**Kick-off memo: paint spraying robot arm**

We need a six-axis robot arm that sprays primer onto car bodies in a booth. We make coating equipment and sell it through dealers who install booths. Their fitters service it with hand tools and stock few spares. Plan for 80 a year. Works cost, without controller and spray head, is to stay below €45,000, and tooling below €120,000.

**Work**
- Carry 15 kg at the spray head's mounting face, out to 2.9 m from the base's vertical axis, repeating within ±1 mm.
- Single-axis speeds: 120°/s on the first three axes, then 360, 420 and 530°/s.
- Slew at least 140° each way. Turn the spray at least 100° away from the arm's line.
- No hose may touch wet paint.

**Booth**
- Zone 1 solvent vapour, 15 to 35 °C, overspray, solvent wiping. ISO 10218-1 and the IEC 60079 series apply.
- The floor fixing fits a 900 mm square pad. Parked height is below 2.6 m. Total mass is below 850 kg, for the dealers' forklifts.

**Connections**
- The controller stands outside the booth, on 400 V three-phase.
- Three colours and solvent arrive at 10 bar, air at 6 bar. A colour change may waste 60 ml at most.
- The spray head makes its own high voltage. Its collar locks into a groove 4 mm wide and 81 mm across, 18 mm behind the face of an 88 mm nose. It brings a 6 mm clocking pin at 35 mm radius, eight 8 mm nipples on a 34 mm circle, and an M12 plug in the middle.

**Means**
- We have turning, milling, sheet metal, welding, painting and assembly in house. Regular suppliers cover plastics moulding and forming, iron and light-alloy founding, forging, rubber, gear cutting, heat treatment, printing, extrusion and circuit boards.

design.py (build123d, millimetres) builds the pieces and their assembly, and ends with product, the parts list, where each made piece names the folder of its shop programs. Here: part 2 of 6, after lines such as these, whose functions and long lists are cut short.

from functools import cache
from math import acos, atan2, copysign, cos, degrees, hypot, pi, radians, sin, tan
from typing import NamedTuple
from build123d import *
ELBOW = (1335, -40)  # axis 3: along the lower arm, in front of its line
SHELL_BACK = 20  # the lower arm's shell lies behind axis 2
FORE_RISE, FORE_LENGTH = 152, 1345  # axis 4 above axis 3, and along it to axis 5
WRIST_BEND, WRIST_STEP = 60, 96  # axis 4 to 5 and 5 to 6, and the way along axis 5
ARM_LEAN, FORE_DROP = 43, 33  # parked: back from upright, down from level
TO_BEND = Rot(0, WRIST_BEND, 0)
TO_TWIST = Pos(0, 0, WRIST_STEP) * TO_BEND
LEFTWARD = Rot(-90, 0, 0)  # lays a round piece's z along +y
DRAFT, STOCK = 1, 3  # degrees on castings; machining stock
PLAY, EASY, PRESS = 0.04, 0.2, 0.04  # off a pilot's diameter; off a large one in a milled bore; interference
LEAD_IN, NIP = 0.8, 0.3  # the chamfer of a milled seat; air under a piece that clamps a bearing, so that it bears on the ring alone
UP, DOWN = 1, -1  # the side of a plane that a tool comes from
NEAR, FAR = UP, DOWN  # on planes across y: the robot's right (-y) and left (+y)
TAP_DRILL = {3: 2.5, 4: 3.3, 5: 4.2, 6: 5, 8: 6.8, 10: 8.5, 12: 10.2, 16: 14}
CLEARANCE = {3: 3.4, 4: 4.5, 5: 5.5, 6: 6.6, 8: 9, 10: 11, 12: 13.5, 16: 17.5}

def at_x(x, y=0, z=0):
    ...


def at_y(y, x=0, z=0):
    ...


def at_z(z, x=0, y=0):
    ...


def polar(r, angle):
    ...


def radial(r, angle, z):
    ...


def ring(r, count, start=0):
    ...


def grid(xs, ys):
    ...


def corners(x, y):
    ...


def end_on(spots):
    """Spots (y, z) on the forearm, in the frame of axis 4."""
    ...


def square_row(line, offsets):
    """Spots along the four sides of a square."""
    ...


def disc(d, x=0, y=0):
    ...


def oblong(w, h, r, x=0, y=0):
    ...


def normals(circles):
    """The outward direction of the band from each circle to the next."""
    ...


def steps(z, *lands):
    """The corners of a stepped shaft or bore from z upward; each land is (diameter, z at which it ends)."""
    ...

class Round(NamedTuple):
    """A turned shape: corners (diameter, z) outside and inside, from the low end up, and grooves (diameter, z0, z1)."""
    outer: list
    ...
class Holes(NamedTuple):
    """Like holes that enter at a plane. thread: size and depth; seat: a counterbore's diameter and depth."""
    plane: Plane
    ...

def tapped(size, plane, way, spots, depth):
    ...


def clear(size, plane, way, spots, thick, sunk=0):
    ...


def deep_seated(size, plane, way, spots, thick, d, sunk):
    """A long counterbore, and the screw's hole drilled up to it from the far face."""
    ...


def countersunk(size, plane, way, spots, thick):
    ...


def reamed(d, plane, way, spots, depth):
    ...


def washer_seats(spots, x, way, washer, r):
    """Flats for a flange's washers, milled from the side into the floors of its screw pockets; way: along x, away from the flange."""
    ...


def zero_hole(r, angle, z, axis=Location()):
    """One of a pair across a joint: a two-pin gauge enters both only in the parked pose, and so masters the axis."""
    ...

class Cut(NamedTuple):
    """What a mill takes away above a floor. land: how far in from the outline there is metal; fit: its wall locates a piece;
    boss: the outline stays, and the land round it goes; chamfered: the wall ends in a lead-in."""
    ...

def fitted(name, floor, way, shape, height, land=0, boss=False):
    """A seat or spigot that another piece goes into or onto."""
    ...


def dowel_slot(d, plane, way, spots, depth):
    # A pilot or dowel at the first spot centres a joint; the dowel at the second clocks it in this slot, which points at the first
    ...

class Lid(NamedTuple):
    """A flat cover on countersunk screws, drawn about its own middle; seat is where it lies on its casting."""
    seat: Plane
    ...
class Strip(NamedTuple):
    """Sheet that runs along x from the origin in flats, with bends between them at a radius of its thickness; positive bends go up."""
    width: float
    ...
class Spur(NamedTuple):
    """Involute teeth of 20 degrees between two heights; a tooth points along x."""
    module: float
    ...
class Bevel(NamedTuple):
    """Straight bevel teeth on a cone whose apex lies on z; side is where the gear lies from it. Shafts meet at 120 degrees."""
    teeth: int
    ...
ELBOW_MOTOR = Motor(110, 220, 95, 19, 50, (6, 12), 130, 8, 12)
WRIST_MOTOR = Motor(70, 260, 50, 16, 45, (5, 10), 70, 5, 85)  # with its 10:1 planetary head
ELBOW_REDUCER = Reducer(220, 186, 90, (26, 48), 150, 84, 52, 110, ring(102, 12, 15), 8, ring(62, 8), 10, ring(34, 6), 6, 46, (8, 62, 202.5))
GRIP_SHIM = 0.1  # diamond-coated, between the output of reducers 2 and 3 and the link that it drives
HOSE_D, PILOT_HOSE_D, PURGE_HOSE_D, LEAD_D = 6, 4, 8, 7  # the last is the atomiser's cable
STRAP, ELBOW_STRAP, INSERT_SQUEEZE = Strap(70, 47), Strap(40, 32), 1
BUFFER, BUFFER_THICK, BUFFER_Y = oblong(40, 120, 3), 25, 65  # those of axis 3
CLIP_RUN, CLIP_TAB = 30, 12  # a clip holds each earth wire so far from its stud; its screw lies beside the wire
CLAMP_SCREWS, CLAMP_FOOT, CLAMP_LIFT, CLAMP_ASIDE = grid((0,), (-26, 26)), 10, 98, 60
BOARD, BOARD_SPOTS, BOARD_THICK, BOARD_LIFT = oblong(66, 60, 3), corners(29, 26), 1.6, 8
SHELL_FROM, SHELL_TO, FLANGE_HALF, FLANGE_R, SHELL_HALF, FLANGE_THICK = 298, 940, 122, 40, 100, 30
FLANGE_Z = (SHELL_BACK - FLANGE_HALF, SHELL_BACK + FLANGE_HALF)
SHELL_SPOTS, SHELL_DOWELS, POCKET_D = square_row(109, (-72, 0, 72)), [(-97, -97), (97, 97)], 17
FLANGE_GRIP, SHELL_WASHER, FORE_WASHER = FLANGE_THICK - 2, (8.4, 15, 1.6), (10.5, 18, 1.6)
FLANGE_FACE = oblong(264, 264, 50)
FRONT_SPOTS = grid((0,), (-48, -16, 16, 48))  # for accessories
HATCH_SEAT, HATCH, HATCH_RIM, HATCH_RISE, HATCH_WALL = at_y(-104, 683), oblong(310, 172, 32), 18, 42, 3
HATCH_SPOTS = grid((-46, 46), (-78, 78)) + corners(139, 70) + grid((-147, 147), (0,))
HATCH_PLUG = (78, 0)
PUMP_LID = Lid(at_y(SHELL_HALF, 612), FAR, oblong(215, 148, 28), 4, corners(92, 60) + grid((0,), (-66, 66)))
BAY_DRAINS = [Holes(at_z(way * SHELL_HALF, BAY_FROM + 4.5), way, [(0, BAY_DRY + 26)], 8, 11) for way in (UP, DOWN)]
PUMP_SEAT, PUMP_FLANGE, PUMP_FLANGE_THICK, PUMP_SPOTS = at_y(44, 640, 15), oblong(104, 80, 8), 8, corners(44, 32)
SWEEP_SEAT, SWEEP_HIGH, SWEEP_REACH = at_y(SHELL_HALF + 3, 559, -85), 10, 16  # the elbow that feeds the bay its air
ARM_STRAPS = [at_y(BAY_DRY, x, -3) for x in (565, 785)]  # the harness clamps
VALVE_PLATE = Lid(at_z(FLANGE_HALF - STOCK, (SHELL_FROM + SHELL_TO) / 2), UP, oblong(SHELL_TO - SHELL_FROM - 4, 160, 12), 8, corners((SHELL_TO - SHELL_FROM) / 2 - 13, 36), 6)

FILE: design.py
CHANGER_X, REGULATOR_X, VALVE_SCREWS = 172, -15, grid((0,), (-42, 42))
VALVE_THREADS = tapped(6, at_z(VALVE_PLATE.thick), UP, [(x + u, v) for x in (CHANGER_X, REGULATOR_X) for u, v in VALVE_SCREWS], 11)
VALVE_SPOTS, CHANGER_HIGH = corners(22, 17), 44
NAME_PLATE = Lid(at_y(-SHELL_HALF, 420), NEAR, oblong(33, 82, 3), 1, [(-10, 35), (10, -35)], 3)
NAME_HOLES = [disc(CLEARANCE[3], *s) for s in NAME_PLATE.spots]
ARM_CLAMP, LABEL_FIELD = at_y(104, 440, -45), oblong(195, 96, 12, 615)
BRACKET_SPOTS, BRACKET_X = grid((0,), (-56, 56)), (SHELL_FROM + 13, SHELL_TO - 13)
CLAMP_PLATE_AT, CLAMP_PLATE, CLAMP_PLATE_THICK = at_y(FLANGE_HALF), oblong(178, 170, 6, SHELL_FROM + 91), 4
CLAMP_PLATE_SPOTS, ARM_CLAMP_SPOTS = [(BRACKET_X[0], v) for _, v in BRACKET_SPOTS], [(ARM_CLAMP.origin.X + v, ARM_CLAMP.origin.Z + u) for u, v in CLAMP_SCREWS]
CLAMP_PLATE_HOLES = [disc(CLEARANCE[6], *spot) for spot in CLAMP_PLATE_SPOTS + ARM_CLAMP_SPOTS]
CLAMP_SEAT = at_y(FLANGE_HALF + CLAMP_PLATE_THICK, ARM_CLAMP.origin.X, ARM_CLAMP.origin.Z)
SPARE_PADS = [oblong(30, 24, 4, 790, z) for z in (-6, 56)]
FITTING_SEAT, FITTING_SCREWS = at_y(SHELL_HALF, 785, -48), grid((-42, 42), (0,))
FITTING_ELBOWS, ELBOW_REACH, ELBOW_HIGH = [(-24, -11), (-4, 11)], 18, 16  # the pump's outlet and inlet; each spout points along x
SHELL_CUTS = [
    Cut("lower flange", at_x(SHELL_FROM), DOWN, FLANGE_FACE, STOCK, 48),
    Cut("upper flange", at_x(SHELL_TO), UP, FLANGE_FACE, STOCK, 48),
    dowel_slot(8, at_x(SHELL_FROM), DOWN, SHELL_DOWELS, 12),
    Cut("hatch seat", HATCH_SEAT, NEAR, oblong(316, 190, 34), STOCK, 40),
    PUMP_LID.recess("pump lid seat", gap=3),
    Cut("clamp pad", ARM_CLAMP, FAR, oblong(90, 70, 12), STOCK),
    Cut("pump seat", PUMP_SEAT, FAR, [(x, y, r + 1.5) for x, y, r in PUMP_FLANGE], STOCK),
    *[Cut("valve plate seat", at_z(VALVE_PLATE.seat.origin.Z, x), UP, oblong(44, 200, 7), STOCK) for x in BRACKET_X],
    *washer_seats(SHELL_SPOTS, SHELL_FROM + FLANGE_GRIP, UP, SHELL_WASHER[1], 2.6), *washer_seats(SHELL_SPOTS, SHELL_TO - FLANGE_GRIP, DOWN, SHELL_WASHER[1], 2.6),
]
SHELL_HOLES = [h for x, way, pins in ((SHELL_FROM, DOWN, SHELL_DOWELS[:1]), (SHELL_TO, UP, SHELL_DOWELS))
               for h in (clear(8, at_x(x), way, SHELL_SPOTS, FLANGE_THICK), reamed(8, at_x(x), way, pins, 12))] + [
    tapped(5, at_z(-FLANGE_HALF, BRACKET_X[0]), DOWN, FRONT_SPOTS, 10), tapped(4, HATCH_SEAT, NEAR, HATCH_SPOTS, 14), PUMP_LID.threads(), VALVE_PLATE.threads(15), NAME_PLATE.threads(10),
    tapped(6, at_y(ARM_CLAMP.origin.Y), FAR, ARM_CLAMP_SPOTS, 15), tapped(4, FITTING_SEAT, FAR, FITTING_SCREWS, 11), Holes(FITTING_SEAT, FAR, [(0, 0)], 24, 10),
    *BAY_DRAINS, tapped(5, PUMP_SEAT, FAR, PUMP_SPOTS, 13), tapped(5, SWEEP_SEAT, FAR, [(0, 0)], 18), *[tapped(6, seat, NEAR, [(0, 0)], 15) for seat in ARM_STRAPS],
    *[tapped(6, at_y(-way * FLANGE_HALF, x), way, BRACKET_SPOTS, 14) for x in BRACKET_X for way in (NEAR, FAR)]]
HATCH_HOLES = [clear(4, at_z(HATCH_WALL), UP, HATCH_SPOTS, HATCH_WALL), Holes(at_z(HATCH_RISE), UP, [HATCH_PLUG], 16, HATCH_WALL + 1)]
BRACKET, BRACKET_AT = Strip(170, 4, (40, 58, 40), (30, -30)), Plane((BRACKET_X[1] - 11, FLANGE_HALF, 0), (1, 0, 0), (0, 1, 0))
BRACKET_HOLES = [clear(6, at_z(BRACKET.thick, 11), UP, BRACKET_SPOTS, BRACKET.thick), clear(6, Plane(BRACKET.starts()[-1] * Pos(24, 0, BRACKET.thick)), UP, BRACKET_SPOTS, BRACKET.thick)]
COMB_X, COMB_Y, _ = BRACKET_AT.from_local_coords(BRACKET_HOLES[1].plane.origin)
COMB_THICK, COMB_SPOTS = 20, grid((195, 228), (-48, -8, 32, 72))  # spots are (y, z) on the shell
COMB = [(COMB_Y, -80, 0), (240, -70, 10), (240, 100, 10), (COMB_Y, 110, 0)]
COMB_LEAD, COMB_THREADS = (211.5, 12), tapped(10, at_z(0), DOWN, COMB_SPOTS, COMB_THICK + 3)
COMB_HOLES = [COMB_THREADS, Holes(at_z(COMB_THICK), UP, [COMB_LEAD], LEAD_D + 1, COMB_THICK + 1), tapped(6, at_x(COMB_Y, z=COMB_THICK / 2), DOWN, [(v, u) for u, v in BRACKET_SPOTS], 16)]

# ---------------------------------------------------------------- arm head and axis 3
HEAD_Y, EAR_R, HEAD_STATION = 160, 128, 1110
HEAD_NEAR = [(1070, FLANGE_Z[0] + 30, 30), (1160, FLANGE_Z[0] + 40, 40), (1478, 90, -300), (1148, FLANGE_Z[1] - 30, 30), (1070, FLANGE_Z[1] - 30, 30)]
HEAD_FAR = [(1070, FLANGE_Z[0] + 30, 30), (1190, FLANGE_Z[0] - 60, -60), (*ELBOW, EAR_R), (1228, FLANGE_Z[1] - 260, 260), (1070, FLANGE_Z[1] - 30, 30)]
HEAD_ROWS = [(SHELL_TO - STOCK, -FLANGE_HALF, FLANGE_HALF, FLANGE_R, FLANGE_R), (SHELL_TO + 22, -FLANGE_HALF, FLANGE_HALF, FLANGE_R, FLANGE_R),
             (1000, -HEAD_Y - STOCK, 128, 12, 36), (HEAD_STATION, -HEAD_Y - STOCK, HEAD_Y + 2, 12, 14)]  # x, y0, y1, corners right and left
ELBOW_MOTOR_SEAT, TAKE_UP = at_y(70, 1086, 0), 1.5  # the motor slides so far either way on M6 screws, to tension the belt
HEAD_COVER = Lid(at_y(-HEAD_Y, 1086), NEAR, [(74, -62, 32), (392, 90, -308), (62, 111, 22), (-58, 109, 24), (-58, -70, 24)], 5,
                 [(-76, -30), (-76, 70), (-52, -88), (20, -88), (92, -80), (92, -5), (78, 105), (10, 127), (-62, 127)])
EAR_COVER = Lid(at_y(HEAD_Y - 2, *ELBOW), FAR, [(-138, -20, 22), (-145, -122, -78), (0, 0, 110), (-107, -78, 242), (-138, 140, 22)], 4,
                [(-153, -10), (-153, 65), (-149, 150), (-50, 150), (50, 98), polar(104, 0), polar(104, -60), polar(104, -120)])
BELT_PITCH, BELT_WIDTH, BELT_LINE, PULLEY_TEETH = 8, 20, 0.69, (22, 72)  # HTD 896-8M-20
PULLEY_D = [n * BELT_PITCH / pi - 2 * BELT_LINE for n in PULLEY_TEETH]
PULLEY_FROM, PULLEY_TO, GROOVE = 96, 120, (5.2, 3.4)
BELT_FLANGE = Lid(at_z(PULLEY_TO), UP, disc(64), 3, ring(17.5, 3, 60))  # with the flange on the pulley itself it keeps the belt on
MOTOR_PULLEY = Round(steps(82, (40, PULLEY_FROM - 4), (2 * BELT_FLANGE.shape[0][2], PULLEY_FROM - 1), (PULLEY_D[0], PULLEY_TO)), steps(82, (ELBOW_MOTOR.shaft + PLAY / 2, PULLEY_TO)))
MOTOR_PULLEY_SET = tapped(5, at_y(-20, z=87), NEAR, [(0, 0)], 13)


def belt_grooves(k):
    """The HTD 8M grooves of the motor's pulley (0) or the elbow's (1)."""
    r, (width, deep) = PULLEY_D[k] / 2, GROOVE
    return [Cut("belt groove", at_z(PULLEY_FROM - 0.5), UP, [(*polar(r - deep + width / 2, a), width / 2), (*polar(r + 4, a), width / 2 + 0.4)], PULLEY_TO - PULLEY_FROM + 0.5)
            for a in (360 * n / PULLEY_TEETH[k] for n in range(PULLEY_TEETH[k]))]


ELBOW_FLOOR = -ELBOW_REDUCER.flange[1]
PULLEY_SEAT = ELBOW_FLOOR + ELBOW_REDUCER.hub
ELBOW_PULLEY = Round(steps(PULLEY_SEAT - 3, (96, PULLEY_FROM), (PULLEY_D[1], PULLEY_TO)),
                     steps(PULLEY_SEAT - 3, (ELBOW_REDUCER.input + PLAY, PULLEY_SEAT), (ELBOW_REDUCER.bore, PULLEY_SEAT + 14), (82, PULLEY_FROM + 8), (160, PULLEY_TO)))
ELBOW_PULLEY_HOLES = clear(6, at_z(PULLEY_SEAT + 14), UP, ELBOW_REDUCER.in_spots, 14)
EAR_FLOOR, EAR_PLUG = 22, tapped(16, at_y(0), NEAR, [(1289, 89)], 26)
EAR_GREASE_ANGLES = (120, -30)  # the grease of axis 3 is changed through two plugs in the ear, which meet ports in the reducer's case
EAR_GREASE = [Holes(Plane(Pos(ELBOW[0], 0, ELBOW[1]) * LEFTWARD * radial(EAR_R, a, EAR_FLOOR / 2).location), UP, [(0, 0)], TAP_DRILL[10], EAR_R - ELBOW_REDUCER.body / 2 + 1, thread=(10, 15))
              for a in EAR_GREASE_ANGLES]
# A duct takes the forearm's cables up between the belt's spans and over the pulley, into the guard tube
DUCT_X, DUCT_WIDE, DUCT_WALL, DUCT_FOOT, DUCT_TOP = (1191, 1238), 48, 2, 5, HEAD_Y - 4
DUCT_SPOTS = grid((1203, 1226), (ELBOW[1],))
DUCT_HOLES = clear(5, at_y(EAR_FLOOR + DUCT_FOOT), FAR, DUCT_SPOTS, DUCT_FOOT)
HEAD_CUTS = [
    Cut("flange", at_x(SHELL_TO, z=SHELL_BACK), DOWN, FLANGE_FACE, STOCK, 48),
    dowel_slot(8, at_x(SHELL_TO, z=SHELL_BACK), DOWN, SHELL_DOWELS, 12),
    HEAD_COVER.recess("cover face", gap=14, land=34),
    Cut("reducer seat", at_y(0, *ELBOW), NEAR, disc(230), STOCK, 26),
    fitted("reducer pilot", at_y(23, *ELBOW), NEAR, disc(ELBOW_REDUCER.body + PLAY), 23, STOCK),
    Cut("motor seat", ELBOW_MOTOR_SEAT, NEAR, oblong(113 + 2 * TAKE_UP, 113, 6), STOCK, 36),
    Cut("motor pilot", ELBOW_MOTOR_SEAT.offset(-15), NEAR, [(x, 0, (ELBOW_MOTOR.pilot + EASY) / 2) for x in (-TAKE_UP, TAKE_UP)], 15, STOCK + TAKE_UP, True),
    EAR_COVER.recess("ear cover seat", 5),
]
HEAD_HOLES = [tapped(8, at_x(SHELL_TO, z=SHELL_BACK), DOWN, SHELL_SPOTS, 18), reamed(8, at_x(SHELL_TO, z=SHELL_BACK), DOWN, SHELL_DOWELS[:1], 12),
              HEAD_COVER.threads(20), EAR_COVER.threads(), tapped(8, at_y(0, *ELBOW), NEAR, ELBOW_REDUCER.rim_spots, 25), tapped(6, ELBOW_MOTOR_SEAT, NEAR, ELBOW_MOTOR.spots(), 16),
              tapped(5, at_y(EAR_FLOOR), FAR, DUCT_SPOTS, 11), EAR_PLUG]
HEAD_ZERO = zero_hole(EAR_R, -15, EAR_FLOOR / 2, Pos(ELBOW[0], 0, ELBOW[1]) * LEFTWARD)
# The elbow meets it just past the folded pose, and can squeeze it by nearly half; its pocket leans to face the elbow
FOLD_BUFFER = Plane(Pos(1130, BUFFER_Y, -95.5) * Rot(0, 180 - 12, 0) * Rot(DRAFT, 0, 0))
FOLD_BEAM, EAR_RIB = oblong(54, 170, 4, 0, -10), disc(100, 1333, 153)  # inside the head: under that pocket, and where the ear meets the other buffer

# ---------------------------------------------------------------- elbow housing and forearm
BARREL_R, ELBOW_Y, ELBOW_EDGE, ELBOW_WALL, ELBOW_PARTING = 122, 160, 26, 7, -3
ELBOW_Z, ELBOW_STATION, ELBOW_END, FORE_FROM, FORE_TO = (FORE_RISE - FLANGE_HALF, FORE_RISE + FLANGE_HALF), 272, 425, 440, 1085
ELBOW_SIDE = [(0, 0, BARREL_R), (160, ELBOW_Z[0] - 35, -35), (330, ELBOW_Z[0] + 40, 40), (330, ELBOW_Z[1] - 40, 40), (126, ELBOW_Z[1] - 245, 245)]
EAR_ROOM = [(-200, -200, 30), (200, -200, 30), (200, -4, 30), (184, 100, -69), (0, 0, EAR_R + 10), (-20, 180, 26), (-150, 290, 30), (-200, 250, 30)]
ELBOW_ROWS = [(ELBOW_STATION, ELBOW_Y, ELBOW_EDGE), (398, FLANGE_HALF, FLANGE_R), (ELBOW_END + STOCK, FLANGE_HALF, FLANGE_R)]  # x, half width, corner
ROUND_COVER = Lid(at_y(-ELBOW_Y - 1), NEAR, disc(220), 5, ring(103, 8))
ROUND_COVER_SHAPE = Round([(220, 0), (220, ROUND_COVER.thick - 1.5), (217, ROUND_COVER.thick)])
TOP_COVER = Lid(at_z(ELBOW_Z[1] - 2, 262), UP, oblong(250, 160, 20), 4, corners(112, 68) + grid((0,), (-73, 73)))
SLEEVE_D, SLEEVE_CLAMP, SLEEVE_LIFT, SLEEVE_R, SLEEVE_TURN = 56, at_y(ELBOW_Y, 185, FORE_RISE), 45, 1100, 29
SLEEVE_FROM, SLEEVE_BACK_R = SLEEVE_CLAMP.origin.X + 16, (ELBOW_Y + SLEEVE_LIFT) / (1 - cos(radians(SLEEVE_TURN))) - SLEEVE_R
SLEEVE_LENGTH = FORE_TO + 10 - SLEEVE_FROM + (SLEEVE_R + SLEEVE_BACK_R) * (radians(SLEEVE_TURN) - sin(radians(SLEEVE_TURN)))
FORE_SPOTS, FORE_DOWELS, FORE_HALF, FORE_POCKET_D = square_row(106, (-36, 36)), [(-97, -97), (97, 97)], 93, 20
ELBOW_GUARD_SPOTS = ring(36, 4, 45)
ELBOW_GUARD = Round(steps(ELBOW_FLOOR - 25, (84, ELBOW_FLOOR - 20), (48 - PLAY, PULLEY_TO - 6)), steps(ELBOW_FLOOR - 25, (42, PULLEY_TO - 6)), lead_in=0.8)
ELBOW_GUARD_HOLES = clear(4, at_z(ELBOW_FLOOR - 25), DOWN, ELBOW_GUARD_SPOTS, 5)
ELBOW_CUTS = [
    Cut("flange", at_x(ELBOW_END, z=FORE_RISE), UP, FLANGE_FACE, STOCK, 48),
    dowel_slot(8, at_x(ELBOW_END, z=FORE_RISE), UP, FORE_DOWELS, 14),
    ROUND_COVER.recess("round cover seat", gap=4, land=24),
    Cut("screw seats", at_y(ELBOW_FLOOR - 20), NEAR, disc(150), STOCK, 56),
    fitted("reducer seat", at_y(ELBOW_FLOOR - GRIP_SHIM), FAR, disc(ELBOW_REDUCER.output + PLAY), 4 + GRIP_SHIM, 56),
    ELBOW_REDUCER.pin_slot(at_y(ELBOW_FLOOR - GRIP_SHIM), FAR),
    Cut("guard tube bore", at_y(ELBOW_FLOOR - 24), FAR, disc(48), 24, STOCK, True),
    fitted("seal seat", at_y(-13), FAR, disc(232), 10, 5),
    TOP_COVER.recess("top cover seat"),
]
ELBOW_HUB_HOLES = clear(10, at_y(ELBOW_FLOOR - 20), NEAR, ELBOW_REDUCER.out_spots, 20)
ELBOW_EARTH = tapped(6, ELBOW_HUB_HOLES.plane, NEAR, [polar(58, 22.5)], 14)
ELBOW_CLIP = tapped(5, ELBOW_HUB_HOLES.plane.offset(STOCK), NEAR, [(x + CLIP_RUN, y + CLIP_TAB) for x, y in ELBOW_EARTH.spots], 13)
ELBOW_HOLES = [ELBOW_HUB_HOLES, ELBOW_EARTH, tapped(4, at_y(ELBOW_FLOOR - 20), NEAR, ELBOW_GUARD_SPOTS, 10), ROUND_COVER.threads(), TOP_COVER.threads(15),
               tapped(10, at_x(ELBOW_END, z=FORE_RISE), UP, FORE_SPOTS, 19), reamed(8, at_x(ELBOW_END, z=FORE_RISE), UP, FORE_DOWELS[:1], 14),
               tapped(6, SLEEVE_CLAMP, FAR, [(v, u) for u, v in CLAMP_SCREWS], 17)]
ELBOW_SPARE = tapped(5, at_y(FLANGE_HALF), FAR, grid((402,), (74, 188, 230)), 6)  # for accessories
ELBOW_STRAP_SEAT = Plane(at_y(-100).location * Rot(0, 0, 60) * Pos(78, ELBOW_STRAP.aside))  # the harness clamp
ELBOW_STRAP_HOLE = tapped(6, ELBOW_STRAP_SEAT, UP, [(0, 0)], 15)
ELBOW_ZERO = zero_hole(BARREL_R - 1, -15 - 90 - ARM_LEAN - FORE_DROP, ELBOW_FLOOR - 8, LEFTWARD)
# It lies in a pocket of the flat beside the ear, and leans to face the ear's back, which meets it just past the stretched pose
STRETCH_BUFFER = Plane(Rot(0, -90 - degrees(normals(EAR_ROOM)[4]), 0) * Pos(104, BUFFER_Y, -145) * Rot(0, -15, 0) * Rot(DRAFT, 0, 0))
STRETCH_BEAM, FLOOR_RIB = oblong(56, 170, 4, 0, 12), [(120, 25, 2), (290, 25, 2), (200, -5, 60)]  # inside the housing: under that pocket, and where its floor meets the head's buffer
# Two webs tie the reducer's cup to the housing's roof and floor: one carries on the cup's floor, the other its rim, and runs out between the lower motors
CUP_WEB, CUP_WEB_THICK = [(-135, 20, 2), (235, 30, 2), (128, 140, -70), (-45, 245, 2), (-135, 245, 2)], 8
RIM_WEB, RIM_WEB_THICK = [(-135, 20, 2), (310, 30, 2), (140, 165, -70), (10, 255, 2), (-135, 255, 2)], 12
FORE_ROWS = [(FORE_FROM - STOCK, FLANGE_HALF, FLANGE_R), (FORE_FROM + 20, FLANGE_HALF, FLANGE_R), (FORE_FROM + 110, FORE_HALF, 24), (FORE_TO - 35, FORE_HALF, 24),
             (FORE_TO - 32, FORE_HALF + 2, 32), (FORE_TO + STOCK, FORE_HALF, 38)]
FORE_BORE, FORE_END_BORE = oblong(172, 173, 18), oblong(172, 170, 30)  # the walls are even, and thicken under the rounded end
OVAL = [(62, 0, 38), (0, -150.5, 200), (-62, 0, 38), (0, 150.5, 200)]
BOOT_SEAT, BOOT_THICK, BOOT_SQUEEZED = at_y(FORE_HALF, 680), 2, 1.7  # a rubber sheet under the plate closes round the sleeve
OVAL_PLATE = Lid(BOOT_SEAT.offset(FAR * BOOT_SQUEEZED), FAR, OVAL, 3, corners(30, 39))
BOOT_HOLES = [[(53.5, 0, 13), (-1, -83.5, 112), (-55.5, 0, 13), (-1, 83.5, 112)], *[disc(CLEARANCE[4], *spot) for spot in OVAL_PLATE.spots]]
OVAL_HOLE = [(60, 0, 20), (0, -132, 164), (-60, 0, 20), (0, 132, 164)]
CARRIER_SPOTS, CARRIER_DOWELS = ring(71, 4), [(-16, -72), (16, 72)]
FORE_CUTS = [Cut("root flange", at_x(FORE_FROM), DOWN, FLANGE_FACE, STOCK, 60), Cut("end face", at_x(FORE_TO), UP, oblong(206, 206, 44), STOCK, 48),
             *washer_seats(FORE_SPOTS, FORE_FROM + FLANGE_GRIP, UP, FORE_WASHER[1], 3.1), dowel_slot(8, at_x(FORE_FROM), DOWN, FORE_DOWELS, 14)]
FORE_HOLES = [clear(10, at_x(FORE_FROM), DOWN, FORE_SPOTS, FLANGE_THICK), reamed(8, at_x(FORE_FROM), DOWN, FORE_DOWELS[:1], 14), tapped(4, BOOT_SEAT, FAR, OVAL_PLATE.spots, 10),
              tapped(8, at_x(FORE_TO), UP, CARRIER_SPOTS, 20), reamed(6, at_x(FORE_TO), UP, CARRIER_DOWELS, 10)]

# ---------------------------------------------------------------- wrist drives, in the frame of axis 4
# A gearhead stays on the plate for life; its motor unbolts from it and comes out through the top cover.
PLATE_FROM, PLATE_TO, CARRIER_FROM = ELBOW_END - FORE_LENGTH, FORE_FROM - FORE_LENGTH, FORE_TO - FORE_LENGTH
CARRIER_THICK, CARRIER = 57, oblong(168, 168, 32)
CARRIER_TO = CARRIER_FROM + CARRIER_THICK
ROLL_TEETH, BEND_TEETH, TWIST_TEETH = [Spur(1.5, 84, z, z + 12, 0.08) for z in (-164, -182, -200)]
PINION_TEETH = [Spur(1.5, 20, gear.z0 - 1, gear.z1 + 1, gear.backlash) for gear in (ROLL_TEETH, BEND_TEETH, TWIST_TEETH)]
SHAFT_R = ROLL_TEETH.module * (ROLL_TEETH.teeth + PINION_TEETH[0].teeth) / 2
SHAFT_ANGLES = (225, 45, 315)  # axes 4, 5 and 6; the fourth corner, under the top cover, holds a board
SHAFT_SPOTS = [polar(SHAFT_R, a) for a in SHAFT_ANGLES]
PINION_BEARING, SHIM, CLIP_THICK = (20, 37, 23), (20.1, 28, 1), 1.2  # NA 5904, in pairs; DIN 988
PINION_FLOAT = 1  # how far their inner rings slide either way under the needles
SEAL_TRACK, PINION_SEAL = (20, 25, 12.5), (25, 40, 7)  # inner ring LR 20 x 25 x 12.5; DIN 3760
PINION_BEARING_Z = (CARRIER_FROM + PINION_SEAL[2] + 1, CARRIER_TO - PINION_BEARING[2])
SEAL_TRACK_Z = PINION_BEARING_Z[0] - SEAL_TRACK[2]
PINION_CLIP_Z = SEAL_TRACK_Z - 2 * SHIM[2] - 0.1 - CLIP_THICK
PINION_SHOULDER = CARRIER_FROM - 10
PINION_TAIL, KEY_Z, KEY_LENGTH = PINION_SHOULDER - 34, PINION_SHOULDER - 18, 22
PINIONS = [Round(steps(PINION_TAIL, (WRIST_MOTOR.shaft, PINION_SHOULDER), (PINION_BEARING[0] + PRESS / 4, CARRIER_TO), (24, teeth.z0), (teeth.tip, teeth.z1)),
                 grooves=[(19, PINION_CLIP_Z, PINION_CLIP_Z + CLIP_THICK)]) for teeth in PINION_TEETH]
KEY_SHAPE = [(0, side * (KEY_LENGTH - WRIST_MOTOR.key[0]) / 2, WRIST_MOTOR.key[0] / 2) for side in (-1, 1)]
KEY_SLOT = Cut("key slot", at_x(WRIST_MOTOR.key[1] - 5, z=KEY_Z), UP, [(x, z, r - PRESS / 4) for x, z, r in KEY_SHAPE], 4, 0, True)  # DIN 6885, P9: the key is pressed in
# Each end of a drive shaft is slit into two jaws, which a collar draws shut on the stub and its key. The gearhead alone locates shaft and pinion,
# which floats as the shell grows; its front inner ring is set flush with the carrier before the front collar is tightened.
SHAFT_D, SHAFT_BORE, SHAFT_SOCKET, SHAFT_SLIT, SHAFT_FROM = 25, 15, 38, 34, PLATE_TO + 2
SHAFT_LENGTH = PINION_SHOULDER - 0.3 - SHAFT_FROM
SHAFT_HOLES = [reamed(WRIST_MOTOR.shaft, at_z(z), way, [(0, 0)], SHAFT_SOCKET) for z, way in ((0, DOWN), (SHAFT_LENGTH, UP))]
SHAFT_SLITS = [Cut("slit", at_x(way * (SHAFT_BORE - 1) / 2), way, [(0, end + side * (SHAFT_SLIT - WRIST_MOTOR.key[0] / 2) * k, WRIST_MOTOR.key[0] / 2) for k in (0, 1)], (SHAFT_D - SHAFT_BORE + 1) / 2, 0, True)
               for way in (UP, DOWN) for end, side in ((0, 1), (SHAFT_LENGTH, -1))]
COLLAR_D, COLLAR_WIDE, COLLAR_ASIDE, COLLAR_SEAT = 45, 15, 17.5, 6  # the last two: its screw from its axis, and that screw's head from its slit
COLLAR_Z = (SHAFT_FROM + 1 + COLLAR_WIDE / 2, SHAFT_FROM + SHAFT_LENGTH - 1 - COLLAR_WIDE / 2)
COLLAR_PORTS = [tapped(12, at_z(-copysign(FORE_HALF + 1, x), FORE_LENGTH + COLLAR_Z[1]), UP if x < 0 else DOWN, [(0, y - copysign(COLLAR_ASIDE, y))], 13)
                for x, y in SHAFT_SPOTS]  # plugged holes in the forearm, through which the front collars are tightened

MOTOR_PLATE = oblong(2 * FLANGE_HALF - 1, 2 * FLANGE_HALF - 1, FLANGE_R)
MOTOR_PLATE_CUTS = [fitted("gearhead pilot", at_z(PLATE_TO + 0.5, *s), DOWN, disc(WRIST_MOTOR.pilot + PLAY), PLATE_TO - PLATE_FROM + 0.5) for s in SHAFT_SPOTS]
GEARHEAD_HOLES = clear(5, at_z(PLATE_TO), UP, [(x + u, y + v) for x, y in SHAFT_SPOTS for u, v in WRIST_MOTOR.spots()], PLATE_TO - PLATE_FROM, 5.5)
ELBOW_BOARD = at_z(PLATE_FROM, -52, 52)
MOTOR_PLATE_HOLES = [GEARHEAD_HOLES, clear(10, at_z(PLATE_TO), UP, FORE_SPOTS, PLATE_TO - PLATE_FROM), reamed(8, at_z(PLATE_TO), UP, end_on(FORE_DOWELS), 18),
                     tapped(3, ELBOW_BOARD, DOWN, BOARD_SPOTS, 9)]
CROSSED = {d: (d, d + 16, 8) for d in (80, 90, 100, 120, 130)}  # crossed-roller rings RA 8008 to RA 13008
TWIST_GEAR_BEARING, TWIST_GEAR_BEARING_Z = (85, 110, 13), CARRIER_TO - 14  # 61817: pressed on the gear, free to slide in the carrier
# The liner and two bent guards line the hose way from the forearm to the flange; an O-ring on each leg keeps the grease in the gears.
WRIST_BORE, GUARD_D, GUARD_BORE, GUARD_R, GUARD_LEG = 62, 61, 52, 40, 44
GUARD_RING, GUARD_GROOVE, GUARD_RING_IN = (57, 2.5), (57.7, 3.4), 6  # ISO 3601; the groove's floor and width; from the leg's end
GUARD_BOSS_Y, PLUG_TIP_Y = 40, 35  # each body's two side plugs pin its guard
GUARD_LEGS = (Rot(0, 180, 0), TO_BEND)
LINER_TO = -GUARD_LEG - 2
LINER = Round(steps(CARRIER_FROM, (85, CARRIER_FROM + 4), (GUARD_D, LINER_TO)), steps(CARRIER_FROM, (SLEEVE_D + 0.4, CARRIER_FROM + 12), (GUARD_BORE, LINER_TO)),
              [(GUARD_GROOVE[0], *[LINER_TO - GUARD_RING_IN + side * GUARD_GROOVE[1] / 2 for side in (-1, 1)])], 0.8)
LINER_SCREWS = countersunk(4, at_z(CARRIER_FROM), DOWN, ring(36.5, 3), 4)
CARRIER_CUTS = [
    fitted("sleeve bearing seat", at_z(TWIST_GEAR_BEARING_Z - 2), UP, disc(TWIST_GEAR_BEARING[1] + PLAY), CARRIER_TO - TWIST_GEAR_BEARING_Z + 2),
    *[fitted("front bearing seat", at_z(PINION_BEARING_Z[1], *s), UP, disc(PINION_BEARING[1] - PRESS), PINION_BEARING[2]) for s in SHAFT_SPOTS],
    *[Cut("grease channel", at_z(CARRIER_FROM + 15), UP, disc(14, 0, y), CARRIER_THICK - 15) for y in (-88, 88)],  # from the adapter's plugs to the gears
    dowel_slot(6, at_z(CARRIER_FROM), DOWN, end_on(CARRIER_DOWELS), 10),
    Cut("liner flange seat", at_z(CARRIER_FROM + 4), DOWN, disc(86), 4),
    Cut("pocket", at_z(CARRIER_FROM + 38, *polar(SHAFT_R, 135)), DOWN, disc(44), 38),  # it lightens the free corner
    fitted("liner bore", at_z(TWIST_GEAR_BEARING_Z - 1), DOWN, disc(GUARD_D + EASY), TWIST_GEAR_BEARING_Z - CARRIER_FROM - 5),
    *[fitted("seal seat", at_z(CARRIER_FROM + PINION_SEAL[2], *s), DOWN, disc(PINION_SEAL[1]), PINION_SEAL[2]) for s in SHAFT_SPOTS],
    *[fitted("rear bearing seat", at_z(PINION_BEARING_Z[0] + PINION_BEARING[2], *s), DOWN, disc(PINION_BEARING[1] - PRESS), PINION_BEARING[2] + 1) for s in SHAFT_SPOTS],
    *[Cut("web", at_z(PINION_BEARING_Z[1] - 4, *s), UP, disc(31), 4) for s in SHAFT_SPOTS],
    fitted("outside", at_z(CARRIER_FROM - 0.5), UP, CARRIER, CARRIER_THICK + 0.5, 19, boss=True),
]
CARRIER_SCREWS = clear(8, at_z(CARRIER_TO), UP, CARRIER_SPOTS, CARRIER_THICK, CARRIER_THICK - 25)
SKIRT_Z, SKIRT_SPOTS = CARRIER_FROM + 12, grid((-32, 32), (0,))


def skirt_planes(half):
    return [Plane((*polar(half, a), SKIRT_Z), polar(1, a + 90), polar(1, a)) for a in (0, 90, 180, 270)]


CARRIER_HOLES = [CARRIER_SCREWS, reamed(6, at_z(CARRIER_FROM), DOWN, end_on(CARRIER_DOWELS[:1]), 10), tapped(4, at_z(CARRIER_FROM + 4), DOWN, LINER_SCREWS.spots, 13)]
CARRIER_RIM_HOLES = [tapped(5, plane, UP, SKIRT_SPOTS, 11) for plane in skirt_planes(84)]

# ---------------------------------------------------------------- axis 4
SEAM, ROLL_BEARING_Z, WRIST_D = -105, -142, 154
ADAPTER_ROWS = [(CARRIER_FROM - STOCK, FORE_HALF - 1, 38), (-152, 89, 36), (-141, 87.5, 40), (-128, 82.5, 58), (-115, 78.5, 73), (SEAM + STOCK, WRIST_D / 2, WRIST_D / 2 - 0.5)]
ADAPTER_CUTS = [
    Cut("rear face", at_z(CARRIER_FROM), DOWN, oblong(206, 206, 44), STOCK, 30),
    fitted("skirt", at_z(CARRIER_TO + 1), DOWN, [(x, y, r + PLAY) for x, y, r in CARRIER], CARRIER_THICK + 1, 4),
    Cut("bulkhead", at_z(ROLL_BEARING_Z + NIP), DOWN, disc(160), STOCK + NIP, 20),
    fitted("bearing seat", at_z(ROLL_BEARING_Z + 8), DOWN, disc(CROSSED[120][1] + PLAY), 8 - NIP, 7),
    Cut("nose", at_z(SEAM), UP, disc(176), STOCK, 30),
    Cut("neck bore", at_z(ROLL_BEARING_Z + 7), UP, disc(130), SEAM - ROLL_BEARING_Z - 7, STOCK),
    fitted("seal seat", at_z(SEAM - 7), UP, disc(140), 7, 6),
]
ROLL_RING_SPOTS, PLUG_Z = ring(73.5, 8, 22.5), CARRIER_FROM + 21
ADAPTER_HOLES = [tapped(4, at_z(ROLL_BEARING_Z + NIP), DOWN, ROLL_RING_SPOTS, 10), zero_hole(79, 180, SEAM - 9)]
SKIRT_HOLES = [countersunk(5, plane, UP, SKIRT_SPOTS, 8) for plane in skirt_planes(91)]
ADAPTER_PLUGS = [tapped(10, at_y(-way * 92, z=PLUG_Z), way, [(0, 0)], 12) for way in (NEAR, FAR)]
CORNER_PLUGS = [tapped(4, radial(113, -135, z), UP, [(0, 0)], 13) for z in (-233, -212, -190)]  # they blank the holes for accessories
ROLL_RING = Lid(at_z(ROLL_BEARING_Z), DOWN, disc(158), 5, ROLL_RING_SPOTS)
ROLL_RING_BORE = 130
HUB_FACE, SLEEVE_BEARING_Z, INNER_BEARING_Z = -90, -103, -54
ROLL_HUB_END, ROLL_SHOULDER = ROLL_BEARING_Z + 3 + NIP, 125
ROLL_HUB = Round(steps(ROLL_HUB_END, (120, ROLL_BEARING_Z + 8), (ROLL_SHOULDER, SEAM + 1), (WRIST_D, HUB_FACE), (128 - EASY, HUB_FACE + 3)),
                 steps(ROLL_HUB_END, (102, SLEEVE_BEARING_Z - 4), (110, SLEEVE_BEARING_Z), (116, HUB_FACE + 3)), [(119, SLEEVE_BEARING_Z + 8, SLEEVE_BEARING_Z + 8 + CLIP_THICK)])
# Each wrist gear and the tool flange is held by eight screws, and driven by two dowels between them
(ROLL_GEAR_SPOTS, ROLL_GEAR_PINS), (BEND_GEAR_SPOTS, BEND_GEAR_PINS), (TWIST_GEAR_SPOTS, TWIST_GEAR_PINS), (FLANGE_GEAR_SPOTS, FLANGE_GEAR_PINS) = [
    (ring(r, 8, 22.5), ring(r, 2)) for r in (55.5, 44.5, 35, 35.5)]
PIN_D, PIN_LENGTH, PIN_DEEP = 5, 16, 9
GROUND_ZONE, REAMED_ZONE, PILOT_ZONE = 0.01, 0.02, 0.025  # position of the wrist's jig-ground and reamed dowel holes, and of the tool flange's pilot
BODY_SPOTS, POCKET_SPOTS = ring(70, 6, 30), [polar(70, 180 + a) for a in (-55, 55)]
ROLL_HUB_SCREWS = clear(5, at_z(SEAM + 1), DOWN, BODY_SPOTS, HUB_FACE - SEAM - 1, 5.5)
ROLL_HUB_HOLES = [ROLL_HUB_SCREWS, tapped(4, at_z(ROLL_HUB_END), DOWN, ROLL_GEAR_SPOTS, 12), tapped(4, at_z(HUB_FACE), UP, POCKET_SPOTS, 16),
                  reamed(PIN_D, at_z(ROLL_HUB_END), DOWN, ROLL_GEAR_PINS, PIN_DEEP)]
ROLL_HUB_ZERO = zero_hole(WRIST_D / 2, 180, SEAM + 8)
# The roll gear's collar bears on the inner ring as widely as the hub's shoulder does; the hob runs out in the groove behind it.
ROLL_GEAR = Round(steps(ROLL_TEETH.z0, (ROLL_TEETH.tip, ROLL_TEETH.z1), (ROLL_SHOULDER, ROLL_BEARING_Z), (120 - PLAY, ROLL_BEARING_Z + 3)), steps(ROLL_TEETH.z0, (102, ROLL_BEARING_Z + 3)),
                  [(121.5, ROLL_TEETH.z1, ROLL_BEARING_Z - 2.5)], 0.3)
BEND_GEAR = Round(steps(BEND_TEETH.z0, (BEND_TEETH.tip, BEND_TEETH.z1)), steps(BEND_TEETH.z0, (80, BEND_TEETH.z1 - 2), (98 + PLAY, BEND_TEETH.z1)))
TWIST_GEAR = Round(steps(TWIST_GEAR_BEARING_Z, (TWIST_GEAR_BEARING[0] + PRESS / 2, CARRIER_TO - 1), (91, TWIST_TEETH.z0), (TWIST_TEETH.tip, TWIST_TEETH.z1)),
                   steps(TWIST_GEAR_BEARING_Z, (78, TWIST_TEETH.z0), (WRIST_BORE, TWIST_TEETH.z1 - 2), (78 + PLAY, TWIST_TEETH.z1)))
GEAR_HOLES = [clear(4, at_z(teeth.z0), DOWN, spots, thick) for teeth, spots, thick in ((ROLL_TEETH, ROLL_GEAR_SPOTS, 25), (BEND_TEETH, BEND_GEAR_SPOTS, 10), (TWIST_TEETH, TWIST_GEAR_SPOTS, 10))]
GEAR_PIN_HOLES = [reamed(PIN_D, at_z(ROLL_HUB_END - NIP), UP, ROLL_GEAR_PINS, PIN_DEEP),
                  *[Holes(at_z(teeth.z1 - 2), UP, spots, PIN_D, 11) for teeth, spots in ((BEND_TEETH, BEND_GEAR_PINS), (TWIST_TEETH, TWIST_GEAR_PINS))]]

# ---------------------------------------------------------------- bevel trains
# Each pair is run in, then set to 0.06 of play with graded shims: a sleeve has one on either side of its bearing, the flange's bevel one behind its teeth.
# The bearings are packed with conductive grease, which bonds the bodies and the coupling to the earthed forearm.
BEND_BEARING_Z, SUPPORT_BEARING_Z, TWIST_BEARING_Z = 47, 48, 96
MESH_SHIM = 0.5
BEND_SHIM, TWIST_SHIM = (100.4, 106, MESH_SHIM), (80.4, 86, MESH_SHIM)
BEND_DRIVER, BEND_DRIVEN = Bevel(40, 10, 0, DOWN), Bevel(40, 10, 0, UP, 0.5)
TWIST_DRIVER, IDLER_UPPER = Bevel(28, 8, 0, DOWN), Bevel(28, 8, 0, UP, 0.5)
IDLER_LOWER, TWIST_DRIVEN = Bevel(28, 8, WRIST_STEP, DOWN), Bevel(28, 8, 0, UP, 0.5)
BIG_TIP, SMALL_TIP = [2 * bevel.point(bevel.module)[0] for bevel in (BEND_DRIVER, TWIST_DRIVER)]
BEND_SLEEVE = Round(steps(BEND_TEETH.z1 - 2, (98, SLEEVE_BEARING_Z - 3), (100, SLEEVE_BEARING_Z + 8 + MESH_SHIM), (105, -60)) + [(BIG_TIP, -60)] + BEND_DRIVER.blank(96)[0],
                    steps(BEND_TEETH.z1 - 2, (80, INNER_BEARING_Z - 4), (90, INNER_BEARING_Z)) + [(96, INNER_BEARING_Z)] + BEND_DRIVER.blank(96)[1],
                    [(97, SLEEVE_BEARING_Z - MESH_SHIM - CLIP_THICK, SLEEVE_BEARING_Z - MESH_SHIM), (99, INNER_BEARING_Z + 8, INNER_BEARING_Z + 8 + CLIP_THICK)])
TWIST_SLEEVE = Round(steps(TWIST_TEETH.z1 - 2, (78, INNER_BEARING_Z - 3), (80, INNER_BEARING_Z + 8 + MESH_SHIM)) + [(SMALL_TIP, INNER_BEARING_Z + 8 + MESH_SHIM)] + TWIST_DRIVER.blank(WRIST_BORE)[0],
                     [(WRIST_BORE, TWIST_TEETH.z1 - 2)] + TWIST_DRIVER.blank(WRIST_BORE)[1], [(77, INNER_BEARING_Z - MESH_SHIM - CLIP_THICK, INNER_BEARING_Z - MESH_SHIM)])
BEND_SLEEVE_HOLES = [tapped(4, at_z(BEND_TEETH.z1 - 2), DOWN, BEND_GEAR_SPOTS, 8), reamed(PIN_D, at_z(BEND_TEETH.z1 - 2), DOWN, BEND_GEAR_PINS, PIN_DEEP)]
TWIST_SLEEVE_HOLES = [tapped(4, at_z(TWIST_TEETH.z1 - 2), DOWN, TWIST_GEAR_SPOTS, 8), reamed(PIN_D, at_z(TWIST_TEETH.z1 - 2), DOWN, TWIST_GEAR_PINS, PIN_DEEP)]
BEND_FACE = BEND_BEARING_Z + 8
BEND_HUB = Round(BEND_DRIVEN.blank(96)[0][::-1] + [(BIG_TIP, BEND_BEARING_Z - 4)] + steps(BEND_BEARING_Z - 4, (135, BEND_BEARING_Z), (130, BEND_FACE - NIP)),
                 BEND_DRIVEN.blank(96)[1][::-1] + [(96, BEND_BEARING_Z - 6)] + steps(BEND_BEARING_Z - 6, (101, BEND_BEARING_Z), (106, BEND_FACE - NIP)))  # its two bearings are paired for width
BEND_HUB_SPOTS = [polar(59, 180 + a) for a in (-105, -55, 0, 55, 105)]
BEND_DOWELS = [polar(59, a) for a in (-25, 25)]
BEND_HUB_HOLES = [tapped(4, at_z(BEND_FACE - NIP), UP, BEND_HUB_SPOTS, 9), reamed(4, at_z(BEND_FACE - NIP), UP, BEND_DOWELS, 7)]
IDLER = Round(IDLER_UPPER.blank(WRIST_BORE)[0][::-1] + [(SMALL_TIP, BEND_BEARING_Z - 4)] + steps(BEND_BEARING_Z - 4, (94, BEND_BEARING_Z), (90, BEND_FACE + 4)) + [(SMALL_TIP, BEND_FACE + 4)] + IDLER_LOWER.blank(WRIST_BORE)[0],
              IDLER_UPPER.blank(WRIST_BORE)[1][::-1] + IDLER_LOWER.blank(WRIST_BORE)[1], [(87, BEND_FACE, BEND_FACE + CLIP_THICK)])
TWIST_FACE = TWIST_BEARING_Z + 8
FLANGE_GEAR_END = TWIST_FACE - 4
FLANGE_GEAR = Round(TWIST_DRIVEN.blank(WRIST_BORE)[0][::-1] + [(SMALL_TIP, SUPPORT_BEARING_Z - MESH_SHIM)] + steps(SUPPORT_BEARING_Z - MESH_SHIM, (80, FLANGE_GEAR_END)),
                    TWIST_DRIVEN.blank(WRIST_BORE)[1][::-1] + [(WRIST_BORE, FLANGE_GEAR_END)])
INNER_SPACER, OUTER_SPACER = [Round(steps(SUPPORT_BEARING_Z + 8, (outside, TWIST_BEARING_Z)), steps(SUPPORT_BEARING_Z + 8, (bore, TWIST_BEARING_Z)), lead_in=0.3)
                              for bore, outside in ((80.1, 85), (91, 95.9))]  # ground to suit the two bearings, so that neither is pinched
FLANGE_GEAR_HOLES = [tapped(4, at_z(FLANGE_GEAR_END), UP, FLANGE_GEAR_SPOTS, 10), reamed(PIN_D, at_z(FLANGE_GEAR_END), UP, FLANGE_GEAR_PINS, PIN_DEEP)]

# ---------------------------------------------------------------- wrist bodies
BAND_D, NOSE_D = 162, 116
FIRST_SKIN = [(Pos(0, 0, HUB_FACE - 2), WRIST_D), (Pos(0, 0, -52) * Rot(0, 10, 0), WRIST_D + 1), (TO_BEND * Pos(0, 0, 35), BAND_D - 2), (TO_BEND * Pos(0, 0, 41), BAND_D), (TO_BEND * Pos(0, 0, BEND_FACE + 2), BAND_D)]
FIRST_ROOM = [(Pos(0, 0, HUB_FACE - 8), 124), (Pos(0, 0, -52) * Rot(0, 13, 0), 124.5), (TO_BEND * Pos(0, 0, 32), 142), (TO_BEND * Pos(0, 0, 40), 140), (TO_BEND * Pos(0, 0, BEND_FACE + 8), 140)]
BEND_RING_SPOTS = ring(76.8, 8, 22.5)
FIRST_CUTS = [
    Cut("root face", at_z(HUB_FACE), DOWN, disc(176), 2, 30),
    fitted("hub pilot", at_z(-28), DOWN, disc(128), -28 - HUB_FACE, 12),
    Cut("bend face", Plane(TO_BEND).offset(BEND_FACE - NIP), UP, disc(184), 2 + NIP, 26),
    fitted("bearing seat", Plane(TO_BEND).offset(BEND_BEARING_Z), UP, disc(CROSSED[130][1] + PLAY), 8 - NIP, 4),
]
FIRST_POCKETS = deep_seated(4, at_z(0), UP, POCKET_SPOTS, -HUB_FACE, 7.5, 52)
FIRST_PLUGS = [tapped(10, at_y(-way * 76), way, [(0, 0)], 16) for way in (NEAR, FAR)]
FIRST_GREASE = tapped(6, Plane(TO_BEND * radial(83.5, 50, 29).location * Rot(0, 25, 0)), UP, [(0, 0)], 16)
FIRST_HOLES = [tapped(5, at_z(HUB_FACE), DOWN, BODY_SPOTS, 13), tapped(4, Plane(TO_BEND).offset(BEND_FACE - NIP), UP, BEND_RING_SPOTS, 9), *FIRST_POCKETS]
BEND_RING_TO = BEND_FACE + 9
BEND_RING = Round(steps(BEND_FACE, (BAND_D, BEND_RING_TO)), steps(BEND_FACE, (140, BEND_FACE + 3), (143, BEND_RING_TO)))
BEND_RING_HOLES = clear(4, at_z(BEND_FACE + 4.5), UP, BEND_RING_SPOTS, 4.5)
BEND_RING_ZERO = zero_hole(BAND_D / 2, -90, BEND_FACE + 4.5)


def scallops(spots, plane, r, height, spread=0, way=UP):
    """Screw pockets that open to the outside; spread: how much wider than round they are each way."""
    def shape(x, y):
        rim = [(0, -spread), (12, -spread), (12, spread), (0, spread)] if spread else [(0, 0), (12, 0)]
        return [(x + (u * x - v * y) / hypot(x, y), y + (u * y + v * x) / hypot(x, y), r) for u, v in rim]

    return [Cut("screw pocket", plane, way, shape(*spot), height) for spot in spots]


BEND_RING_CUTS = scallops(BEND_RING_SPOTS, BEND_RING_HOLES.plane, 4.2, 4.5, 6)
NECK_D, WEAR_SLEEVE_BORE = 135, 134.4  # the seal runs on a hardened sleeve
SECOND_SKIN = [(Pos(0, 0, BEND_RING_TO), WRIST_D - 2), (Pos(0, 0, BEND_RING_TO + 4), WRIST_D - 3), (TO_TWIST * Pos(0, 0, 53) * Rot(0, -11, 0), NOSE_D + 5), (TO_TWIST * Pos(0, 0, 80), NOSE_D), (TO_TWIST * Pos(0, 0, TWIST_FACE + 2), NOSE_D)]
SECOND_ROOM = [(Pos(0, 0, BEND_FACE - 8), 101), (Pos(0, 0, 73), 99), (TO_TWIST * Pos(0, 0, 28) * Rot(0, -14, 0), 95), (TO_TWIST * Pos(0, 0, 55), 91), (TO_TWIST * Pos(0, 0, TWIST_FACE + 8), 91)]
NOSE_SPOTS = ring(53, 8, 22.5)
SECOND_CUTS = [
    Cut("neck face", at_z(BEND_FACE), DOWN, disc(160), 2, 34),
    fitted("neck", at_z(BEND_RING_TO + 1), DOWN, disc(WEAR_SLEEVE_BORE + PRESS), BEND_RING_TO + 1 - BEND_FACE, 11, boss=True),
    Cut("nose face", Plane(TO_TWIST).offset(TWIST_FACE - NIP), UP, disc(136), 2 + NIP, 26),
    fitted("bearing seat", Plane(TO_TWIST).offset(SUPPORT_BEARING_Z), UP, disc(CROSSED[80][1] + PLAY), TWIST_FACE - NIP - SUPPORT_BEARING_Z, 4),
]
SECOND_POCKETS = deep_seated(4, at_z(150), UP, BEND_HUB_SPOTS, 150 - BEND_FACE, 7.5, 82)
SECOND_PLUGS = [tapped(10, at_y(-way * 70, z=WRIST_STEP), way, [(0, 0)], 30) for way in (NEAR, FAR)]
SECOND_GREASE, SECOND_SPARE = tapped(6, radial(76.5, -60, 84), UP, [(0, 0)], 28), tapped(4, Plane(TO_TWIST * radial(NOSE_D / 2, -90, 91).location), UP, [(0, 0)], 5)
SECOND_HOLES = [tapped(4, Plane(TO_TWIST).offset(TWIST_FACE - NIP), UP, NOSE_SPOTS, 9), reamed(4, at_z(BEND_FACE), DOWN, BEND_DOWELS, 7), *SECOND_POCKETS]
SECOND_ZERO = zero_hole(75, -90, BEND_RING_TO + 6)

# ---------------------------------------------------------------- tool flange and coupling, in the frame of axis 6
NOSE_TO, TOOL_FACE, COUPLING_FROM, TOOL_POINT = TWIST_FACE + 10, 130, 160, 260
NOSE_RING = Round(steps(TWIST_FACE, (NOSE_D, NOSE_TO)), steps(TWIST_FACE, (91, NOSE_TO - 6), (95, NOSE_TO)))
NOSE_RING_HOLES = clear(4, at_z(NOSE_TO), UP, NOSE_SPOTS, 10, 4.5)
NOSE_RING_ZERO, TOOL_FLANGE_ZERO = zero_hole(NOSE_D / 2, 90, NOSE_TO - 5), zero_hole(NOSE_D / 2 - 1, 90, TOOL_FACE - 8)
TOOL_PILOT, TOOL_SPOTS, TOOL_DOWEL = 80, ring(45, 4, 45), [polar(45, 180)]
TOOL_FLANGE = Round(steps(TWIST_FACE - 3, (80 - PLAY, TWIST_FACE), (85, NOSE_TO + 1), (NOSE_D - 2, TOOL_FACE)), steps(TWIST_FACE - 3, (58, TOOL_FACE - 3), (TOOL_PILOT, TOOL_FACE)))
TOOL_FLANGE_SCREWS = clear(4, at_z(TOOL_FACE - 3), UP, FLANGE_GEAR_SPOTS, TOOL_FACE - TWIST_FACE, 4.5)
TOOL_FLANGE_HOLES = [TOOL_FLANGE_SCREWS, tapped(5, at_z(TOOL_FACE), UP, TOOL_SPOTS, 10), reamed(4, at_z(TOOL_FACE), UP, TOOL_DOWEL, 7)]
TOOL_FLANGE_PIN_HOLES = reamed(PIN_D, at_z(TWIST_FACE - 3), DOWN, FLANGE_GEAR_PINS, PIN_DEEP)
COUPLING_RING = Round(steps(TOOL_FACE - 2.5, (TOOL_PILOT - PLAY, TOOL_FACE), (100, COUPLING_FROM)), steps(TOOL_FACE - 2.5, (58, COUPLING_FROM)))
COUPLING_SPOTS, COUPLING_DOWEL = ring(34, 8, 22.5), [polar(42, 180)]
COUPLING_RING_SCREWS = clear(5, at_z(TOOL_FACE + 12), UP, TOOL_SPOTS, 12)
COUPLING_SCREWS = deep_seated(5, at_z(TOOL_POINT), UP, COUPLING_SPOTS, TOOL_POINT - COUPLING_FROM, 9.5, 70)
COUPLING_RING_HOLES = [COUPLING_RING_SCREWS, tapped(5, at_z(COUPLING_FROM), UP, COUPLING_SPOTS, 13), reamed(4, at_z(TOOL_FACE), DOWN, TOOL_DOWEL, 7),
                       reamed(4, at_z(COUPLING_FROM), UP, COUPLING_DOWEL, 7)]
COUPLING_RING_CUTS = scallops(TOOL_SPOTS, COUPLING_RING_SCREWS.plane, 5, COUPLING_FROM - TOOL_FACE - 12)
COUPLING = Round(steps(COUPLING_FROM - 3, (58 - PLAY, COUPLING_FROM), (96, 236), (88, TOOL_POINT)), grooves=[(81, 238, 242)], lead_in=1)  # the atomiser's collar locks into the groove
COUPLING_CUTS = scallops(TOOL_SPOTS, at_z(COUPLING_FROM + 8), 5, 8, way=DOWN)
PASSAGES, PORT_Z, PORT_ANGLES, PLUG_SHANK = ring(17, 8), 200, (0, 45, 90, -45, -90), 20
PAINT_LINE, AIR_LINE = 4, 3  # these passages have no side port
COUPLING_PORTS = [Holes(radial(48, a, PORT_Z), UP, [(0, 0)], 5, 31, seat=(24, 5)) for a in PORT_ANGLES]
COUPLING_PORT_THREADS = [tapped(10, h.plane.offset(-5), UP, [(0, 0)], 21) for h in COUPLING_PORTS]
CARTRIDGE_SEATS = Holes(at_z(COUPLING_FROM - 3), DOWN, PASSAGES, 5, 48, seat=(10, 11))  # for push-in cartridges
# The atomiser carries its own cascade. It is clocked by a pin, seals in each passage by a nipple with an O-ring, and plugs into the socket in the middle
ATOMISER_SOCKET = Holes(at_z(TOOL_POINT), UP, [(0, 0)], LEAD_D + 1.5, 56, seat=(18, 8))
ATOMISER_HOLES = [reamed(8, at_z(TOOL_POINT), UP, PASSAGES, 9), reamed(6, at_z(TOOL_POINT), UP, [polar(35, 180)], 10),
                  tapped(12, at_z(TOOL_POINT - ATOMISER_SOCKET.seat[1]), UP, [(0, 0)], 15)]
COUPLING_HOLES = [*COUPLING_SCREWS, CARTRIDGE_SEATS, Holes(at_z(TOOL_POINT), UP, PASSAGES, 5, 56), ATOMISER_SOCKET, Holes(at_z(COUPLING_FROM - 3), DOWN, [(0, 0)], ATOMISER_SOCKET.d, 48),
                  reamed(4, at_z(COUPLING_FROM), DOWN, COUPLING_DOWEL, 7), *ATOMISER_HOLES]
